Subject: Cruiser skateboard for our campus shops

Hello,

We run shops in several university towns. Students ask us for a small board to ride from the station to lectures and then put in a locker. Please design a complete cruiser skateboard, ready to ride. We expect to sell 10,000 a year and can pay about 35 euros for each board, packed.

Riders weigh up to 100 kg. They push off with one foot, steer by leaning, and lift the front wheels onto a 150 mm kerb with the rear foot alone. At 10 degrees of lean the board should turn on a radius of 1.5 m or less. It must lean at least 15 degrees each way before a wheel rubs, and straighten by itself. Riders should be able to set the steering stiffness with a spanner.

The deck should be at least 190 mm wide midway along, and bend no more than 5 mm between the wheels when a 100 kg rider stands at the middle. Nothing may bend for good under 1,500 N, whether that stands at the middle or over one end in a hard turn. The board has to meet EN 13613. It will be ridden on damp, sandy paving all year.

The lockers take 800 x 250 x 150 mm. Students carry the board up stairs, so keep it under 2.8 kg.

We stock common spares, and they must fit. Trucks bolt on with 10-32 screws on a 54.0 x 41.3 mm pattern. Wheels run on 608 bearings (8 x 22 x 7 mm), set 10 mm apart by a spacer, on axles with 5/16-24 UNF ends.

Please leave a clear spot on top for our 90 mm badge.

Kind regards

**Design reasoning**

**What feet and kerbs do to the board**

A 100 kg rider is 1,000 N. Three cases size the pieces:
- A: 1,500 N at the middle of the deck.
- B: 1,500 N over one truck in a hard turn, taken as 60 mm off its centre line, so 90 N m.
- C: 1,000 N pressed on the tail.

**Turning a lean into a curve**

1. *Both axles steer, in opposite directions.* The wheelbase is 438 mm. Each axle swings about a line that slopes at 45 degrees to the deck, so tan(steer) = sin(lean) x tan(slope). At 10 degrees of lean the radius is 219 / 0.174 = 1.26 m. A fixed rear axle would give 438 / 0.174 = 2.5 m, which is too wide.

2. *The slope is 45 degrees.* At 30 degrees the radius grows to 2.2 m and misses the target. At 60 degrees it falls to 0.73 m, which is nervous for a beginner.

3. *A round stub and a ring carry each hanger.* The stub sits in a soft cup. The ring sits between two elastic bushings on a kingpin. The bushings return the board to straight, and the kingpin nut sets their preload, 0.5 mm each as delivered. A hinge pin with coil springs could steer the same way, but it adds pieces and a metal joint open to wet sand.

4. *The stub stands 6.2 mm outboard of the axle.* The kingpin's line passes 39.7 mm from the stub, so the bushings carry 6.2 / 39.7 = 16% of the truck's load. With the stub straight above the axle they would carry none.

**A stiff deck with room for the wheels**

5. *Maple plywood, 711 x 213 x 11 mm, with raised rails.* A flat deck of this section would sag 1,000 x 438³ / (48 x 10,000 x 23,600) = 7.4 mm. The rails rise about 10 mm beside a flat 56 mm strip. That raises the second moment to 213 x 11 x (11²/12 + 9.8) = 46,600 mm⁴, where 9.8 mm² is the spread of the curved middle line. The sag falls to 3.8 mm. A flat 13 mm deck would also pass, at 4.5 mm, but adds about 0.18 kg and gives the feet no edge to lean against.

6. *The kicks are laminated and the rails routed.* Our press bends wood one way only. The blank is therefore laminated with its raised ends, then routed to the curve across. This wastes wood and cuts through plies at the rails, where the surface slopes up to 15 degrees.

7. *The tail rises at 17 degrees, the nose at 13.* The tail's lower edge is 148 mm behind the rear axle and 83 mm above it, so it meets the ground at about 39 degrees of pitch. The front wheels are then 438 x sin 39° = 276 mm up.

8. *55 mm wheels, with axles 55 mm below the mounting face.* Wells in the underside give the wheels more room in a lean, and leave about 7 mm of wood at the rail. For the same lean, a 65 mm wheel would need 5 mm more depth there, or taller trucks. The wells lie beside the trucks, where case A bends the deck little. Case C bends it most there, with an estimated 30 MPa at the rear screws, still to be tested.

**Trucks that take a sideways wrench**

9. *Load at stub and ring.* They are 43.9 mm apart along the steering line. Case B pushes each sideways with 90,000 x sin 45° / 43.9 = 1.45 kN.

10. *Hanger and baseplate are gravity die cast in A357.* The cost aim rules out machining 20,000 of each from bar. One truck design serves both ends, so one set of tools does too. Both castings go out for T6 treatment; the hanger's ring needs it. The ring also settles the alloy: with all 1,500 N on one wheel it sees an estimated 196 MPa. The commoner A356 yields at 185 MPa in T6 and at 90 to 120 MPa as cast. A357 holds more magnesium and yields at about 240 MPa in T6, so by this estimate the ring needs no thicker walls, which would crowd the cup washers in a lean.

11. *A steel axle is cast into the hanger.* With all 1,500 N on one wheel, the lever from hanger end to wheel centre is 12.8 mm: 19.2 N m / 49 mm³ = 390 MPa. Hardened 42CrMo4 carries that: even tempered by the T6 soak near 540 °C, it yields at about 800 MPa. The plating is nickel, since zinc would melt in the pour.

12. *The kingpin is a headed 23MnB4 bolt, 9.53 mm across.* The sideways load acts 16.25 mm beyond its seat: 23.6 N m / 85 mm³ = 278 MPa in case B, and 278 x 87.3 / 60 = 404 MPa with all 1,500 N on one wheel. Even class 8.8, the lowest hardened grade, yields at 640 MPa.

**How each piece is made**

- Deck: laminated, routed, drilled and lacquered.
- Baseplate: cast with 3 degrees of draft and a hollow underside; slanted holes are drilled afterwards.
- Hanger: cast round the axle and polished; its bushing seats open along the die's pull.
- Axle: knurled, threaded, hardened, ground and plated.
- Kingpin: cold headed, knurled, threaded, hardened and zinc plated.
- Pivot cup and bushings: moulded in polyurethane.
- Cup washers: blanked, pierced and formed in 1.5 mm DC01 steel.
- Wheels: polyurethane rubber, cured in a mould, with one face turned.
- Bought: 608 bearings, spacers, speed washers, screws, nylon-insert nuts and grip tape. The tape has a 104 mm window for the badge.

**From bare castings to a rolling board**

1. Press the kingpin into the baseplate from the deck side, and push in the pivot cup.
2. Add the large washer and barrel bushing. Lower the hanger over the kingpin with its stub in the cup.
3. Add the cone bushing, small washer and kingpin nut.
4. Roll the tape onto the deck, trim it and pierce the holes.
5. Drop in eight screws, raise both trucks with their kingpins toward the middle, and fit the nuts.
6. Press a bearing into each wheel, drop in the spacer and press in the second bearing.
7. Fit washer, wheel, washer and nut on each axle end.

**Held against the brief**

- Locker of 800 x 250 x 150 mm: met, 711 x 220 x 122 mm over axle ends and tail.
- Mass under 2.8 kg: met, 2.4 kg.
- Deck width of at least 190 mm: met, about 212 mm midway.
- Radius at 10 degrees of lean: met by geometry, 1.26 m against 1.5 m.
- Lean before rubbing: to be tested; the geometry allows 22 degrees. The bushings' rims are then squeezed to about half their height, so the effort needs a rider test.
- Self-straightening: to be tested with riders.
- Adjustable by spanner: met, one 9/16 in nut on each truck.
- Kerb of 150 mm: met by geometry, about 276 mm of lift.
- Sag of 5 mm: estimated at 3.8 mm, to be tested.
- 1,500 N at the middle: to be tested. The rails see 164 N m x 13.5 / 46,600 = 48 MPa of compression, and their cut plies reduce the margin, which can't be stated until the routed ply's own strength is measured. Common plywood would not do.
- 1,500 N over one end: to be tested. The hanger's ring is estimated at 135 MPa in case B. With all the load on one wheel, 87.3 mm off the centre line, it sees 135 x 87.3 / 60 = 196 MPa, against about 240 MPa yield for A357 in T6. A ring that gives way could throw the rider, so it must be proved under this load before anyone rides, and its fatigue life over a year of turns worked out.
- EN 13613 and a year of damp, sandy use: to be tested. The 608 bearings are specified without seals so far; sealed ones (608-2RS) of the same size must replace them.
- Spares: met; the 54.0 x 41.3 mm hole pattern for 10-32 screws, 608 bearing seats, 10 mm spacing and 5/16-24 UNF axle threads are the stated ones.
- Badge of 90 mm: met, 104 mm window.
- 35 euros, packed: not costed; quotes at 10,000 a year are needed before release. Shared truck tooling, die castings and bought running gear serve it; the routed deck works against it.

Weak spots we accept:
- The soft cup and bushings let the hanger shift a little sideways.
- The hanger overhangs the outer mounting nuts, so these are held while the screws turn from above.
- The pivot socket's drill point leaves 1.1 mm of metal, backed by the deck.

design.py (build123d, millimetres) builds the pieces and their assembly, and ends with product, the parts list, where each made piece names the folder of its shop programs. Its other words: bodies: what moves as one, the first standing still; joins: how the copies of a body hold; joints: a tree, each at 0 in the pose drawn; flexible: thin and springy; stops: copies that meet at the end of a range; rolls: how it runs on the floor; order: each copy with the way it comes from, and how far; show: about six seconds of the product at work; along: threaded on before the wire is fixed; carries: the load of its use; yearly: how many are made in a year; spec: the ratings, loads, sizes and flows of such a product.

FILE: design.py
"""Cruiser skateboard: a maple deck with kick tail, two standard-kingpin trucks and four urethane wheels."""
import math

from build123d import *


# Deck: x runs from tail to nose, from midway between the trucks; z = 0 is its top on the centre line
DECK_W, DECK_T, TOP_EDGE_R, BOTTOM_EDGE_R = 213, 11, 2.5, 6
TAIL_X, NOSE_X = -367, 344
HALF_OUTLINE = [(-364.5, 20), (-358, 50), (-349, 66), (-332, 75.5), (-290, 82.5), (-200, 93), (-100, 101.5),
                (25, DECK_W / 2), (150, 101.5), (230, 89.5), (275, 74.5), (304, 58), (328, 37), (340, 18)]
TAIL_KICK, NOSE_KICK, KICK_R = (248, 17), (265, 13), 180  # where the bend starts, and its angle
CONCAVE_R, FLAT_W, FADE_FROM, FADE_TO = 290, 56, 185, 270  # the rails rise beside a flat strip and fade toward the kicks
WELL_X, WELL_Y, WELL_R, WELL_SLOPE = 198, 55, 90, 16  # wheel wells
TAPE_T, TAPE_INSET, TAPE_HOLE, WINDOW_D = 0.8, 2, 9.5, 104

# Standard truck hole pattern, for 10-32 UNF x 1 in countersunk screws
HOLES_L, HOLES_W, HOLE_D = 54, 41.3, 5.1
SCREW_D, SCREW_PITCH, SCREW_L, HEAD_D, HEAD_RIM, HEAD_ANGLE = 4.83, 25.4 / 32, 25.4, 9.4, 0.5, 82
HEAD_Z = 0.4  # the heads bear on the wood and lie below the tape's grit
MOUNT_NUT = (SCREW_D, 9.5, 6)  # all lock nuts are ASME B18.16.6: thread, across flats, height

# Truck, as it stands on the bench: x toward the board's end, z from the mounting face toward the road
WHEELBASE, TRUCK_H, AXLE_X = 438, 55, 12
UNF_PITCH = 25.4 / 24
AXLE_D, AXLE_L, AXLE_THREAD = 7.94, 220, 12  # 5/16-24 UNF ends; the ground shank slips into 608 bearings
AXLE_WIRE, AXLE_KNURL = 8.2, 60  # the knurled middle stays at the wire's size
AXLE_NUT = (AXLE_D, 12.7, 8.4)
KINGPIN_TILT, PIVOT_SLOPE, RING_Z = 19.5, 45, 42  # steering geometry
ARM_L, ARM_LEAN = 44.5, 8  # from the axle to the pivot, which stands out ahead of it so that the bushings share the weight
KINGPIN_D, KINGPIN_L, KINGPIN_THREAD = 9.53, 54, 15  # 3/8-24 UNF
KINGPIN_HOLE, KNURL_D, KNURL_L = 9.6, 9.7, 15  # the shank slips through the hole and the knurl bites into all its length
KINGPIN_HEAD_D, KINGPIN_HEAD_H, KINGPIN_HEAD_R, KINGPIN_GRIP = 14, 4.5, 2, 15.5
KINGPIN_NUT = (KINGPIN_D, 14.3, 7.1)  # thin series, so that it stays inside the hanger's crown
BUSHING_D, BUSHING_BORE, CONE_D, BARREL_H, CONE_H, BUSHING_EDGE, PRELOAD = 25, 9.7, 19, 13, 11, 1.5, 0.5
LARGE_WASHER, SMALL_WASHER = (24.5, 2), (18.5, 1.2)  # cup washers: seat and lip
WASHER_T, WASHER_BORE, WASHER_BEND = 1.5, 9.8, 3
BALL_R, THROAT_R, CUP_H, CUP_SQUEEZE, CUP_TIP, CUP_DRAFT = 6.35, 7, 3.5, 0.4, 0.8, 0.6  # the 1/2 in pivot and its cup
SOCKET_D, SOCKET_DEPTH, CORED_R, DRILL_POINT = 18, 8, 7, 118  # the cup's socket is cored, then drilled
FLANGE_L, FLANGE_W, FLANGE_T, FLANGE_R, TOWER_W, DRAFT = 80, 56, 5, 5, 26, 3  # baseplate
BOSS_R, SOCKET_BOSS_R, ROOT_R, SADDLE, POCKET_W, POCKET_L = 12, 14, 1.5, (-1, 10), 16, 27

# Hanger, about its axle, with z along the pivot's arm. A section is a beam with one rib toward the pivot and one toward the ring.
HANGER_W, END_D, END_BEVEL = 149, 12, 25
BEAM_R, PIVOT_RIB_R, PIVOT_RIB_DROP = (8.5, 11.5), (5, 9), (4.5, 27)  # at the ends, in the middle
RING_RIB_R, RING_RIB_REACH, RING_RIB_SLOPE = 4.5, (10, 32), 19
PIVOT_FLARE = (1, 0.87, 0.6, 0.36, 0.2, 0.1, 0.04, 0.01, 0)  # at even steps from the middle to an end
RING_FLARE = (1, 1, 0.8, 0.42, 0.19, 0.09, 0.04, 0.01, 0)
RING_D, RING_H, RING_EDGE_R, RING_WEB, RING_HOLE, BUSHING_SEAT_D = 40, 11, 5, 4.5, 12.5, 24.6
SCOOP_FLOOR, SCOOP_R, SCOOP_W, SCOOP_FLARE, SCOOP_ROOT_R = 4.2, 12.8, 42, 15, 4  # room for the washer and the nut at full lean

# Wheel, for two 608 bearings (8 x 22 x 7) on the standard 10 spacer
WHEEL_D, WHEEL_W, TREAD_W, DISH_D, DISH_DEPTH = 55, 34, 24, 41, 3.5
BEARING_BORE, BEARING_D, BEARING_W, INNER_RING_D, SHIELD_D, SHIELD_SUNK = 8, 22, 7, 12.5, 19, 0.4
SEAT_D, WHEEL_BORE = 21.4, 15  # the seats stretch by 3% over the bearings
SPACER_D, SPACER_BORE, SPACER_L = 11, 8.2, 10
SPEED_D, SPEED_BORE, SPEED_T = 11.5, 8.1, 0.8


def tan(degrees):
    return math.tan(math.radians(degrees))


TRUCK_X = WHEELBASE / 2 - AXLE_X
MOUNT_Z = WHEEL_D / 2 + TRUCK_H
ON_AXLE = Location((AXLE_X, 0, TRUCK_H), (0, -ARM_LEAN, 0))
ON_PIVOT = ON_AXLE * Pos(0, 0, -ARM_L)  # the centre of the stub's round tip
RING_X = ON_PIVOT.position.X - (RING_Z - ON_PIVOT.position.Z) / tan(PIVOT_SLOPE)
ON_KINGPIN = Location((RING_X, 0, RING_Z), (0, KINGPIN_TILT, 0))  # the middle of the hanger's ring
BOSS_AT = -(RING_WEB / 2 + BARREL_H - PRELOAD + WASHER_T)  # along the kingpin from there
NUT_AT = RING_WEB / 2 + CONE_H - PRELOAD + WASHER_T
HEAD_AT = BOSS_AT - KINGPIN_GRIP
HEAD_H = HEAD_RIM + (HEAD_D - SCREW_D) / 2 / tan(HEAD_ANGLE / 2)
SOCKET_TIP = CUP_H - SOCKET_DEPTH - SOCKET_D / 2 / tan(DRILL_POINT / 2)  # from the pivot's centre
HUB_W = SPACER_L + 2 * BEARING_W
WHEEL_Y = HANGER_W / 2 + SPEED_T + HUB_W / 2
PATTERN = [(i * HOLES_L / 2, j * HOLES_W / 2) for i in (-1, 1) for j in (-1, 1)]
DECK_HOLES = [(end * TRUCK_X + x, y) for end in (1, -1) for x, y in PATTERN]
BELOW_DECK = Plane.XY.offset(-2 * DECK_T)
WELL = Plane((WELL_X, WELL_Y, -DECK_T), x_dir=(1, 0, 0), z_dir=Vector(0, 1, 0).rotate(Axis.X, WELL_SLOPE))  # y points down


def deck_top(x, y):
    """Height of the deck's top: the kicks and the concave."""
    start, angle = NOSE_KICK if x > 0 else TAIL_KICK
    run, bend = max(abs(x) - start, 0), KICK_R * math.sin(math.radians(angle))
    kick = KICK_R - math.sqrt(KICK_R**2 - min(run, bend) ** 2) + max(run - bend, 0) * tan(angle)
    t = min(max((FADE_TO - abs(x)) / (FADE_TO - FADE_FROM), 0), 1)
    return kick + t * t * (3 - 2 * t) * max(abs(y) - FLAT_W / 2, 0) ** 2 / (2 * CONCAVE_R)


def deck_level(x, y, offset):
    """Height of the face that lies parallel to the deck's top, offset above it."""
    slopes = deck_top(x + 0.5, y) - deck_top(x - 0.5, y), deck_top(x, y + 0.5) - deck_top(x, y - 0.5)
    return deck_top(x, y) + offset * math.hypot(1, *slopes)


def deck_layer(low, high):
    """An untrimmed layer of the deck's shape between two offsets."""
    across, sections = list(range(-126, 127, 14)), []
    for x in range(-390, 361, 10):
        under, over = (Edge.make_spline([Vector(x, y, deck_level(x, y, h)) for y in across], parameters=across) for h in (low, high))
        sections.append(Wire([under, Edge.make_line(under @ 1, over @ 1), over, Edge.make_line(over @ 0, under @ 0)]))
    return Solid.make_loft(sections)


def deck_outline(inset=0):
    right, seam = [(x, -y) for x, y in HALF_OUTLINE], 6  # the curve closes on the nearly straight side
    points = [Vector(p) for p in (*right[seam:], (NOSE_X, 0), *HALF_OUTLINE[::-1], (TAIL_X, 0), *right[:seam])]
    rim = Edge.make_spline(points, periodic=True)
    return Face(Wire(Edge.make_spline([p + rim.tangent_at(p).rotate(Axis.Z, 90) * inset for p in points], periodic=True)))


def make_deck():
    with BuildPart() as deck:
        with BuildSketch(BELOW_DECK):
            add(deck_outline())
        extrude(amount=6 * DECK_T)
        add(deck_layer(-DECK_T, 0), mode=Mode.INTERSECT)
        fillet(deck.edges().sort_by(SortBy.LENGTH)[-2:].sort_by(Axis.Z)[0], BOTTOM_EDGE_R)
        fillet(deck.edges().filter_by(lambda e: e.length > DECK_W).sort_by(lambda e: e.bounding_box().max.Z)[-1], TOP_EDGE_R)
        with BuildPart(mode=Mode.SUBTRACT):
            with BuildSketch(WELL), Locations((0, WELL_R)):
                Circle(WELL_R)
            extrude(amount=WELL_R)
            mirror(about=Plane.XZ)
            mirror(about=Plane.YZ)
        with Locations((0, 0, HEAD_Z - HEAD_RIM)), Locations(*DECK_HOLES):
            CounterSinkHole(HOLE_D / 2, HEAD_D / 2, 2 * DECK_T, HEAD_ANGLE)
    return deck.part


def make_grip_tape():
    # A sheet with a window onto the wood, as it lies when it has been rolled on whole, trimmed round the rim and pierced for the screws
    with BuildPart() as tape:
        with BuildSketch(BELOW_DECK):
            add(deck_outline(TAPE_INSET))
            Circle(WINDOW_D / 2, mode=Mode.SUBTRACT)
            with Locations(*DECK_HOLES):
                Circle(TAPE_HOLE / 2, mode=Mode.SUBTRACT)
        extrude(amount=6 * DECK_T)
        add(deck_layer(0, TAPE_T), mode=Mode.INTERSECT)
    return tape.part


def head_pocket():
    """The hollow in the baseplate's underside. Its roof is square to the kingpin and bears the head."""
    ahead = (POCKET_L - POCKET_W) / 2
    with BuildPart(mode=Mode.PRIVATE) as pocket:
        with BuildSketch(Plane(ON_KINGPIN).offset(HEAD_AT)), Locations((ahead, 0)):
            SlotOverall(POCKET_L, POCKET_W)
        with BuildSketch(), Locations((RING_X - RING_Z * tan(KINGPIN_TILT) + ahead + 2, 0)):
            SlotOverall(POCKET_L + 5, POCKET_W + 1.5)
        loft()
    return pocket.part


def baseplate_casting():
    def corner(place, x, z):
        p = (place * Pos(x, 0, z)).position
        return p.X, p.Z

    with BuildPart() as plate:
        with BuildSketch(Plane.XZ) as side:  # nose, pivot boss, saddle and kingpin boss
            Polygon((-FLANGE_L / 2 + 1, 1), (FLANGE_L / 2 - 1, 1), corner(ON_PIVOT, SOCKET_BOSS_R, CUP_H), corner(ON_PIVOT, -SOCKET_BOSS_R, CUP_H),
                    SADDLE, corner(ON_KINGPIN, BOSS_R - 1, BOSS_AT), corner(ON_KINGPIN, -BOSS_R, BOSS_AT), align=None)
            fillet(side.vertices().filter_by_position(Axis.Y, FLANGE_T, RING_Z), 3)
        extrude(amount=TOWER_W, both=True)
        with BuildSketch():
            Rectangle(2 * FLANGE_L, TOWER_W)
        extrude(amount=RING_Z, taper=DRAFT, mode=Mode.INTERSECT)
        fillet([e for e in plate.edges() if abs(e.center().Y) > 1 and e.center().Z > 2], 2)
        with BuildSketch():
            RectangleRounded(FLANGE_L, FLANGE_W, FLANGE_R)
        extrude(amount=FLANGE_T, taper=DRAFT)
        fillet(plate.faces().filter_by(Plane.XY).sort_by_distance((0, FLANGE_W / 2, FLANGE_T + 1))[0].inner_wires()[0].edges(), ROOT_R)
        add(head_pocket(), mode=Mode.SUBTRACT)
        with Locations(ON_PIVOT.position):
            add(thimble(CORED_R, 2 * CUP_H), mode=Mode.SUBTRACT)
    return plate.part


def socket(diameter, draft=0):
    """A cylinder that ends in a drill's point, about the pivot's centre."""
    foot = diameter / 2 - SOCKET_DEPTH * tan(draft)
    with BuildPart(mode=Mode.PRIVATE) as body:
        with BuildSketch(Plane.XZ):
            Polygon((0, SOCKET_TIP), (foot, SOCKET_TIP + foot / tan(DRILL_POINT / 2)), (diameter / 2, CUP_H), (0, CUP_H), align=None)
        revolve()
    return body.part


def make_baseplate():
    with BuildPart() as plate:
        add(baseplate_casting())
        with Locations(ON_PIVOT):
            add(socket(SOCKET_D), mode=Mode.SUBTRACT)
        with Locations(ON_KINGPIN):
            Hole(KINGPIN_HOLE / 2)
        with Locations(*PATTERN):
            Hole(HOLE_D / 2)
    return plate.part


def thimble(radius, height):
    """A ball about the origin that runs into a drafted cone, which widens upward."""
    with BuildPart(mode=Mode.PRIVATE) as body:
        with BuildSketch(Plane.XZ):
            with BuildLine():
                ball = CenterArc((0, 0), radius, -90, 90 - DRAFT)
                cone = PolarLine(ball @ 1, height - (ball @ 1).Y, 90 - DRAFT, length_mode=LengthMode.VERTICAL)
                Polyline(cone @ 1, (0, height), ball @ 0)
            make_face()
        revolve()
    return body.part


def make_pivot_cup():
    # Soft urethane, drawn oversize: pushed into the socket it stays there, and closes on the stub without play
    with BuildPart() as cup:
        add(socket(SOCKET_D + CUP_SQUEEZE, CUP_DRAFT))
        split(bisect_by=Plane.XY.offset(SOCKET_TIP + CUP_TIP))
        add(thimble(BALL_R, CUP_H), mode=Mode.SUBTRACT)
    return cup.part


def belt(circles):
    """Draws the outline round circles (centre, radius), anticlockwise; a negative radius is a hollow."""
    runs = []
    for (a, ra), (b, rb) in zip(circles, circles[1:] + circles[:1]):
        out = (b - a).normalized().rotate(Axis.Z, -math.degrees(math.acos((ra - rb) / (b - a).length)))
        runs.append((a + out * ra, b + out * rb))
    return Wire([edge for (p, q), (r, _) in zip(runs, runs[1:] + runs[:1]) for edge in (Edge.make_line(p, q), Edge.make_tangent_arc(q, q - p, r))])


def hanger_section(step):
    def grown(sizes, flare):
        return sizes[0] + (sizes[1] - sizes[0]) * flare[step]

    reach, pivot_r = grown(RING_RIB_REACH, RING_FLARE), grown(PIVOT_RIB_R, PIVOT_FLARE)
    ring_rib = Vector(RING_RIB_R - reach, (END_D / 2 - reach) * tan(RING_RIB_SLOPE))
    pivot_rib = Vector(0, -grown(PIVOT_RIB_DROP, PIVOT_FLARE))
    span = pivot_rib - ring_rib
    valley_r = 0.7 * span.length
    a, b = RING_RIB_R + valley_r + 0.1, pivot_r + valley_r + 0.1  # the valley lies just clear of both ribs
    valley = ring_rib + span.normalized().rotate(Axis.Z, -math.degrees(math.acos((a * a + span.length**2 - b * b) / (2 * a * span.length)))) * a
    return belt([(Vector(0, 0), grown(BEAM_R, PIVOT_FLARE)), (ring_rib, RING_RIB_R), (valley, -valley_r), (pivot_rib, pivot_r)])


RING = ON_AXLE.inverse() * ON_KINGPIN
DIE_SLANT = tan(KINGPIN_TILT + ARM_LEAN + DRAFT)  # the die opens along the arm, aslant to the ring


def bushing_seat(way):
    """The seat on the road side (1) or the deck side (-1) of the ring: snug at its sides, where it centres the hanger."""
    floor, seat_r = RING_WEB / 2, BUSHING_SEAT_D / 2
    with BuildPart(mode=Mode.PRIVATE) as seat:
        for rise in (0, RING_H / 2):
            slant, draft = rise * DIE_SLANT / 2, rise * tan(DRAFT)
            with BuildSketch(Plane(RING).offset(way * (floor + rise))), Locations((-way * slant, 0)):
                Ellipse(seat_r + slant + draft, seat_r + draft)
        loft()
        fillet(seat.faces().filter_by(GeomType.PLANE).sort_by(SortBy.AREA)[0].edges(), BUSHING_EDGE)
        for depth in (0, floor):
            with BuildSketch(Plane(RING).offset(way * depth)):
                Circle(RING_HOLE / 2 + depth * DIE_SLANT)
        loft()
    return seat.part


def scoop():
    """The hollow over the ring, in which the small washer and the nut swing from side to side."""
    with BuildPart(mode=Mode.PRIVATE) as hollow:
        for rise in (0, RING_D):
            with BuildSketch(Plane(RING).offset(SCOOP_FLOOR + rise)), Locations((SCOOP_R - RING_D, 0)):
                RectangleRounded(2 * RING_D, SCOOP_W + 2 * rise * tan(SCOOP_FLARE), SCOOP_R)
        loft()
        fillet(hollow.faces().sort_by(Axis(RING))[0].edges(), SCOOP_ROOT_R)
    return hollow.part


def make_hanger():
    # Cast round the knurled axle
    steps = len(PIVOT_FLARE) - 1
    pitch = (HANGER_W / 2 + 1) / steps
    sections = [Plane.XZ.offset(k * pitch) * Face(hanger_section(abs(k))) for k in range(-steps, steps + 1)]
    with BuildPart() as hanger:
        loft(sections)
        with BuildSketch():  # the ends are bevelled, so that they bear on the speed washers only
            end = [(0, HANGER_W / 2), (END_D / 2, HANGER_W / 2), (END_D / 2 + TRUCK_H, HANGER_W / 2 - TRUCK_H * tan(END_BEVEL))]
            Polygon(*((r, -y) for r, y in end), *end[::-1], align=None)
        revolve(axis=Axis.Y, mode=Mode.INTERSECT)
        with Locations((0, 0, -ARM_L)):
            add(thimble(BALL_R, ARM_L / 2))
        fillet(hanger.edges(Select.NEW), THROAT_R)
        with BuildSketch(Plane(RING * Rot(90, 0, 0))) as rim:
            Rectangle(RING_D / 2, RING_H, align=(Align.MIN, Align.CENTER))
            fillet(rim.vertices().group_by(Axis.X)[-1], RING_EDGE_R)
        revolve(axis=Axis(RING))
        add([scoop(), bushing_seat(1), bushing_seat(-1)], mode=Mode.SUBTRACT)
        add(make_axle(), rotation=(90, 0, 0), mode=Mode.SUBTRACT)
    return hanger.part


def make_axle():
    # The knurl in the middle, which keys it into the casting, is drawn plain
    with BuildPart() as axle:
        Cylinder(AXLE_D / 2, AXLE_L)
        chamfer(axle.edges().filter_by(GeomType.CIRCLE), 0.6)
        Cylinder(AXLE_WIRE / 2, AXLE_KNURL)
    return axle.part


def make_kingpin():
    # The knurl under the head is drawn plain, halfway up its teeth, whose crests are 10 across
    with BuildPart() as pin:
        with BuildSketch(Plane.XZ) as half:
            Polygon((0, -KINGPIN_HEAD_H), (KINGPIN_HEAD_D / 2, -KINGPIN_HEAD_H), (KINGPIN_HEAD_D / 2, 0), (KNURL_D / 2, 0),
                    (KNURL_D / 2, KNURL_L), (KINGPIN_D / 2, KNURL_L + 0.5), (KINGPIN_D / 2, KINGPIN_L), (0, KINGPIN_L), align=None)
            fillet(half.vertices().group_by(Axis.Y)[0].sort_by(Axis.X)[-1], KINGPIN_HEAD_R)
            chamfer(half.vertices().group_by(Axis.Y)[-1].sort_by(Axis.X)[-1], 0.6)
        revolve()
    return pin.part


def make_bushing(top_d, height):
    with BuildPart() as bushing:
        with BuildSketch(Plane.XZ) as half:
            Polygon((BUSHING_BORE / 2, 0), (BUSHING_D / 2, 0), (top_d / 2, height), (BUSHING_BORE / 2, height), align=None)
            fillet(half.vertices().sort_by(Axis.X)[2:], BUSHING_EDGE)
        revolve()
    return bushing.part


def make_barrel_bushing():
    return make_bushing(BUSHING_D - 0.5, BARREL_H)


def make_cone_bushing():
    return make_bushing(CONE_D, CONE_H)


def cup_washer_face(seat_d, height):
    """Half section of a dished washer with a 45 degree lip, untrimmed."""
    heel = seat_d / 2 + WASHER_T * tan(22.5)
    with BuildSketch() as half:
        Polygon((WASHER_BORE / 2, 0), (heel, 0), (heel + height, height), (seat_d / 2 + height - WASHER_T, height),
                (seat_d / 2, WASHER_T), (WASHER_BORE / 2, WASHER_T), align=None)
        for corner, radius in (((heel, 0), WASHER_BEND + WASHER_T), ((seat_d / 2, WASHER_T), WASHER_BEND)):
            fillet(half.vertices().sort_by_distance(corner)[0], radius)
    return half.sketch


def make_cup_washer(seat_d, lip):
    face = cup_washer_face(seat_d, WASHER_T + lip)
    with BuildPart() as washer:
        with BuildSketch(Plane.XZ):
            add(face)
        revolve()
        Cylinder(seat_d / 2 + lip + 0.5, BARREL_H, mode=Mode.INTERSECT)
    return washer.part


def make_large_washer():
    return make_cup_washer(*LARGE_WASHER)


def make_small_washer():
    return make_cup_washer(*SMALL_WASHER)


def make_wheel():
    with BuildPart() as wheel:
        with BuildSketch(Plane.XZ) as half:
            with BuildLine():
                tread = Line((WHEEL_D / 2, 0), (WHEEL_D / 2, TREAD_W / 2))
                shoulder = TangentArc((DISH_D / 2, WHEEL_W / 2), tread @ 1, tangent=(1, 0))
                Polyline(shoulder @ 0, (SEAT_D / 2 + 0.7, WHEEL_W / 2 - DISH_DEPTH), (SEAT_D / 2, HUB_W / 2 + 0.5),
                         (SEAT_D / 2, SPACER_L / 2), (WHEEL_BORE / 2, SPACER_L / 2), (WHEEL_BORE / 2, 0), tread @ 0)
            make_face()
            mirror(about=Plane.XZ)
        revolve()
    return wheel.part


def make_ring(outside, bore, width, edge=0):
    with BuildPart() as ring:
        with BuildSketch():
            Circle(outside / 2)
        extrude(amount=width)
        if edge:
            chamfer(ring.edges().filter_by(GeomType.CIRCLE), edge)
        Hole(bore / 2)
    return ring.part


def make_outer_ring():
    with BuildPart() as ring:
        add(make_ring(BEARING_D, INNER_RING_D + 0.5, BEARING_W, 0.3))
        with Locations((0, 0, 0), (0, 0, BEARING_W)):
            Cylinder(SHIELD_D / 2, 2 * SHIELD_SUNK, mode=Mode.SUBTRACT)
    return ring.part


def make_spacer():
    return make_ring(SPACER_D, SPACER_BORE, SPACER_L)


def make_speed_washer():
    return make_ring(SPEED_D, SPEED_BORE, SPEED_T)


def make_lock_nut(thread, flats, height):
    """Hexagon nut with a rolled crown over its nylon ring."""
    hexagon = 0.65 * height
    with BuildPart() as nut:
        with BuildSketch(Plane.XZ) as half:
            Polygon((thread / 2, 0), (flats / 2 - 0.2, 0), (0.6 * flats, 0.8), (0.6 * flats, hexagon - 0.8), (flats / 2 - 0.3, hexagon),
                    (flats / 2 - 0.3, height), (thread / 2, height), align=None)
            fillet(half.vertices().group_by(Axis.Y)[-1].sort_by(Axis.X)[-1], 1.2)
        revolve()
        with BuildSketch():
            RegularPolygon(flats / 2, 6, major_radius=False)
        extrude(amount=height, mode=Mode.INTERSECT)
    return nut.part

def make_screw():
    with BuildPart() as screw:
        with BuildSketch(Plane.XZ):
            Polygon((0, 0), (0, -SCREW_L), (SCREW_D / 2, -SCREW_L), (SCREW_D / 2, -HEAD_H), (HEAD_D / 2, -HEAD_RIM), (HEAD_D / 2, 0), align=None)
        revolve()
        for plane in (Plane.XZ, Plane.YZ):  # cross recess, size 2
            with BuildSketch(plane):
                Polygon((-2.5, 0), (-0.8, -2.8), (0.8, -2.8), (2.5, 0), align=None)
            extrude(amount=0.5, both=True, mode=Mode.SUBTRACT)
    return screw.part


ON_DECK = Pos(0, 0, MOUNT_Z + DECK_T)
TRUCKS = [Rot(0, 0, turn) * Location((TRUCK_X, 0, MOUNT_Z), (180, 0, 0)) for turn in (0, 180)]  # front, rear

HUBS = [truck * ON_AXLE * Rot(side * 90, 0, 0) * Pos(0, 0, WHEEL_Y) for truck in TRUCKS for side in (1, -1)]  # z points outward

if __name__ == "__main__":
    baseplate, cup, kingpin, hanger, axle = make_baseplate(), make_pivot_cup(), make_kingpin(), make_hanger(), make_axle()
    barrel, cone, large_washer, small_washer = make_barrel_bushing(), make_cone_bushing(), make_large_washer(), make_small_washer()
    wheel, spacer, speed_washer, screw = make_wheel(), make_spacer(), make_speed_washer(), make_screw()
    inner, outer = make_ring(INNER_RING_D, BEARING_BORE, BEARING_W), make_outer_ring()
    mount_nut, kingpin_nut, axle_nut = make_lock_nut(*MOUNT_NUT), make_lock_nut(*KINGPIN_NUT), make_lock_nut(*AXLE_NUT)
    stacks = [truck * ON_KINGPIN for truck in TRUCKS]
    bearings = [hub * Pos(0, 0, z) for hub in HUBS for z in (-HUB_W / 2, SPACER_L / 2)]
    assembly = Compound(children=[
        ON_DECK * make_deck(),  # Deck-1
        ON_DECK * make_grip_tape(),  # Grip tape-1
        *[truck * Location((x, y, -DECK_T - HEAD_Z), (180, 0, 0)) * screw for truck in TRUCKS for x, y in PATTERN],  # Mounting screw
        *[truck * Pos(x, y, FLANGE_T) * mount_nut for truck in TRUCKS for x, y in PATTERN],  # Mounting nut
        *[truck * baseplate for truck in TRUCKS],  # Baseplate
        *[truck * ON_PIVOT * cup for truck in TRUCKS],  # Pivot cup
        *[stack * Pos(0, 0, HEAD_AT) * kingpin for stack in stacks],  # Kingpin
        *[stack * Pos(0, 0, BOSS_AT) * large_washer for stack in stacks],  # Large cup washer
        *[stack * Pos(0, 0, BOSS_AT + WASHER_T) * barrel for stack in stacks],  # Barrel bushing
        *[stack * Pos(0, 0, RING_WEB / 2) * cone for stack in stacks],  # Cone bushing
        *[stack * Location((0, 0, NUT_AT), (180, 0, 0)) * small_washer for stack in stacks],  # Small cup washer
        *[stack * Pos(0, 0, NUT_AT) * kingpin_nut for stack in stacks],  # Kingpin nut
        *[truck * ON_AXLE * hanger for truck in TRUCKS],  # Hanger
        *[truck * ON_AXLE * Rot(90, 0, 0) * axle for truck in TRUCKS],  # Axle
        *[hub * wheel for hub in HUBS],  # Wheel
        *[hub * Pos(0, 0, -SPACER_L / 2) * spacer for hub in HUBS],  # Spacer
        *[place * inner for place in bearings],  # Bearing inner ring
        *[place * outer for place in bearings],  # Bearing outer ring
        *[hub * Pos(0, 0, z) * speed_washer for hub in HUBS for z in (-HUB_W / 2 - SPEED_T, HUB_W / 2)],  # Speed washer
        *[hub * Pos(0, 0, HUB_W / 2 + SPEED_T) * axle_nut for hub in HUBS],  # Axle nut
    ])


def copies(name, *numbers):
    return [f"{name}-{n}" for n in numbers]


def way(place, local=(0, 0, 1)):
    """A direction of a placed frame, in the product's."""
    return list((place * Pos(local)).position - place.position)


def thread(male, d, pitch, z0, z1):
    return {"male": male, "d": d, "pitch": pitch, "from": [0, 0, z0], "to": [0, 0, z1]}


def lock_nut(size, sizes, pitch):
    return {"bought": f"nylon-insert lock nut {size} UNF", "material": "mild steel S235", "finish": "zinc steel",
            "threads": [thread(False, sizes[0], pitch, 0, sizes[2])]}


ENDS = ("front", "rear")
WHEELS = ("front left wheel", "front right wheel", "rear right wheel", "rear left wheel")
SWING = 29.8  # about the pivot axis, until a wheel meets its well: 22 degrees of lean and 21 of steer
bodies, joins, joints = {"deck": ["Deck-1"]}, [["Grip tape-1", "Deck-1", "glue"]], []
order = [{"put": ["Deck-1"]}, {"put": ["Grip tape-1"], "from": [0, 0, 1], "travel": 50},
         {"put": copies("Mounting screw", *range(1, 9)), "from": [0, 0, 1], "travel": 30}]
for n, (end, truck) in enumerate(zip(ENDS, TRUCKS), 1):
    out, arm = way(truck * ON_KINGPIN), way(truck * ON_PIVOT)
    bodies[f"{end} hanger"] = [f"Hanger-{n}", f"Axle-{n}"]
    joins += [[f"Kingpin-{n}", f"Baseplate-{n}", "press"], [f"Pivot cup-{n}", f"Baseplate-{n}", "press"], [f"Hanger-{n}", f"Axle-{n}", "overmould"]]
    # The preloaded bushings hold the hanger in the middle and press it back there after a turn, as stiffly as the kingpin nut is set
    joints.append({"name": f"{end} steer", "type": "hinge", "on": "deck", "moves": f"{end} hanger", "at": list((truck * ON_KINGPIN).position),
                   "axis": way(truck * Rot(0, PIVOT_SLOPE, 0), (1, 0, 0)), "range": [-SWING, SWING], "holds_by": [f"Barrel bushing-{n}", f"Hanger-{n}"], "lifted": True})
    order += [{"group": f"{end} hanger", "steps": [{"put": [f"Axle-{n}"]}, {"put": [f"Hanger-{n}"], "from": [0, 1, 0], "travel": AXLE_L}]},
              {"group": f"{end} truck", "steps": [
                  {"put": [f"Baseplate-{n}"]},
                  {"put": [f"Kingpin-{n}"], "from": [-v for v in out], "travel": 70},
                  {"put": [f"Pivot cup-{n}"], "from": arm, "travel": 20},
                  *({"put": [f"{name}-{n}"], "from": out, "travel": 50} for name in ("Large cup washer", "Barrel bushing")),
                  {"put": [f"@{end} hanger"], "path": [[3.5 * v for v in arm], [55 * v for v in out]]},
                  *({"put": [f"{name}-{n}"], "from": out, "travel": 35} for name in ("Cone bushing", "Small cup washer", "Kingpin nut"))]},
              {"put": [f"@{end} truck"], "from": [0, 0, -1], "travel": 30}]
order.append({"put": copies("Mounting nut", *range(1, 9)), "from": [0, 0, -1], "travel": 10})
for n, (name, hub) in enumerate(zip(WHEELS, HUBS), 1):
    out, pair, carrier = way(hub), (2 * n - 1, 2 * n), f"{name.split()[0]} hanger"
    bodies[carrier] += [f"Spacer-{n}", f"Axle nut-{n}", *copies("Bearing inner ring", *pair), *copies("Speed washer", *pair)]
    bodies[name] = [f"Wheel-{n}", *copies("Bearing outer ring", *pair)]
    joins += [[ring, f"Wheel-{n}", "press"] for ring in copies("Bearing outer ring", *pair)]
    joints.append({"name": name, "type": "hinge", "on": carrier, "moves": name, "at": list(hub.position), "axis": [0, 1, 0]})
    order += [{"group": name, "steps": [
                  {"put": [f"Wheel-{n}"]},
                  {"put": [f"Bearing outer ring-{pair[0]}", f"Bearing inner ring-{pair[0]}"], "from": [-v for v in out], "travel": 20},
                  {"put": [f"Spacer-{n}"], "from": out, "travel": 30},
                  {"put": [f"Bearing outer ring-{pair[1]}", f"Bearing inner ring-{pair[1]}"], "from": out, "travel": 20}]},
              *({"put": [item], "from": out, "travel": 45} for item in (f"Speed washer-{pair[0]}", f"@{name}", f"Speed washer-{pair[1]}", f"Axle nut-{n}"))]

product = {
    "name": "Cruiser skateboard",
    "yearly": 10000,
    "pieces": {
        "Deck": {"folder": "deck", "material": "plywood", "finish": "maple"},
        "Grip tape": {"bought": "self-adhesive skateboard grip tape 229 x 838 x 0.8, silicon carbide 80 grit on film", "material": "PVC",
                      "finish": "#26282e rubber", "flexible": True},
        # Both castings are poured in A357 and sent out to be treated to T6; they are listed as plain A356, its near twin in weight and look
        "Baseplate": {"folder": "baseplate", "material": "aluminium A356", "finish": "aluminium"},
        "Hanger": {"folder": "hanger", "material": "aluminium A356", "finish": "aluminium"},
        "Axle": {"folder": "axle", "material": "alloy steel 42CrMo4", "finish": "nickel"},
        "Kingpin": {"folder": "kingpin", "material": "bolt steel 23MnB4", "finish": "zinc steel"},
        "Pivot cup": {"folder": "pivot_cup", "material": "TPU", "finish": "black plastic"},
        "Barrel bushing": {"folder": "barrel_bushing", "material": "TPU", "finish": "white plastic"},
        "Cone bushing": {"folder": "cone_bushing", "material": "TPU", "finish": "white plastic"},
        "Large cup washer": {"folder": "large_cup_washer", "material": "steel DC01", "finish": "zinc steel"},
        "Small cup washer": {"folder": "small_cup_washer", "material": "steel DC01", "finish": "zinc steel"},
        "Wheel": {"folder": "wheel", "material": "rubber", "finish": "#efe9df plastic"},
        "Spacer": {"bought": "skate bearing spacer 8.2 x 11 x 10", "material": "aluminium 6061-T6", "finish": "aluminium"},
        "Speed washer": {"bought": "skate speed washer 8.1 x 11.5 x 0.8", "material": "spring steel", "finish": "blackened steel"},
        "Bearing inner ring": {"bought": "BEARING 608"},
        "Bearing outer ring": {"bought": "BEARING 608"},
        "Mounting screw": {"bought": "countersunk cross-recess screw 10-32 UNF x 1 in", "material": "bolt steel 23MnB4", "finish": "blackened steel",
                           "threads": [thread(True, SCREW_D, SCREW_PITCH, -HEAD_H, -SCREW_L)]},
        "Mounting nut": lock_nut("10-32", MOUNT_NUT, SCREW_PITCH),
        "Kingpin nut": lock_nut("3/8-24", KINGPIN_NUT, UNF_PITCH),
        "Axle nut": lock_nut("5/16-24", AXLE_NUT, UNF_PITCH),
    },
    "bodies": bodies,
    "joins": joins,
    "joints": joints,
    "stops": [{"joint": f"{end} steer", "at": at, "between": [f"Wheel-{2 * n + k}", "Deck-1"]} for n, end in enumerate(ENDS) for k, at in ((1, SWING), (2, -SWING))],
    "rolls": {"along": [1, 0, 0], "wheels": [[name, f"Wheel-{n}"] for n, name in enumerate(WHEELS, 1)]},
    "order": order,
    "carries": [{"on": ["Deck-1"], "newtons": 1000}],
    "spec": {"size": [NOSE_X - TAIL_X, AXLE_L, None], "grams": 2400},
    "show": [{"move": {"roll": 400}, "seconds": 2}, {"move": {"front steer": 16, "rear steer": -16}, "seconds": 1},
             {"move": {"front steer": -16, "rear steer": 16}, "seconds": 1.4}, {"move": {"front steer": 0, "rear steer": 0}, "seconds": 0.8},
             {"move": {"roll": 0}, "seconds": 1.5}],
}
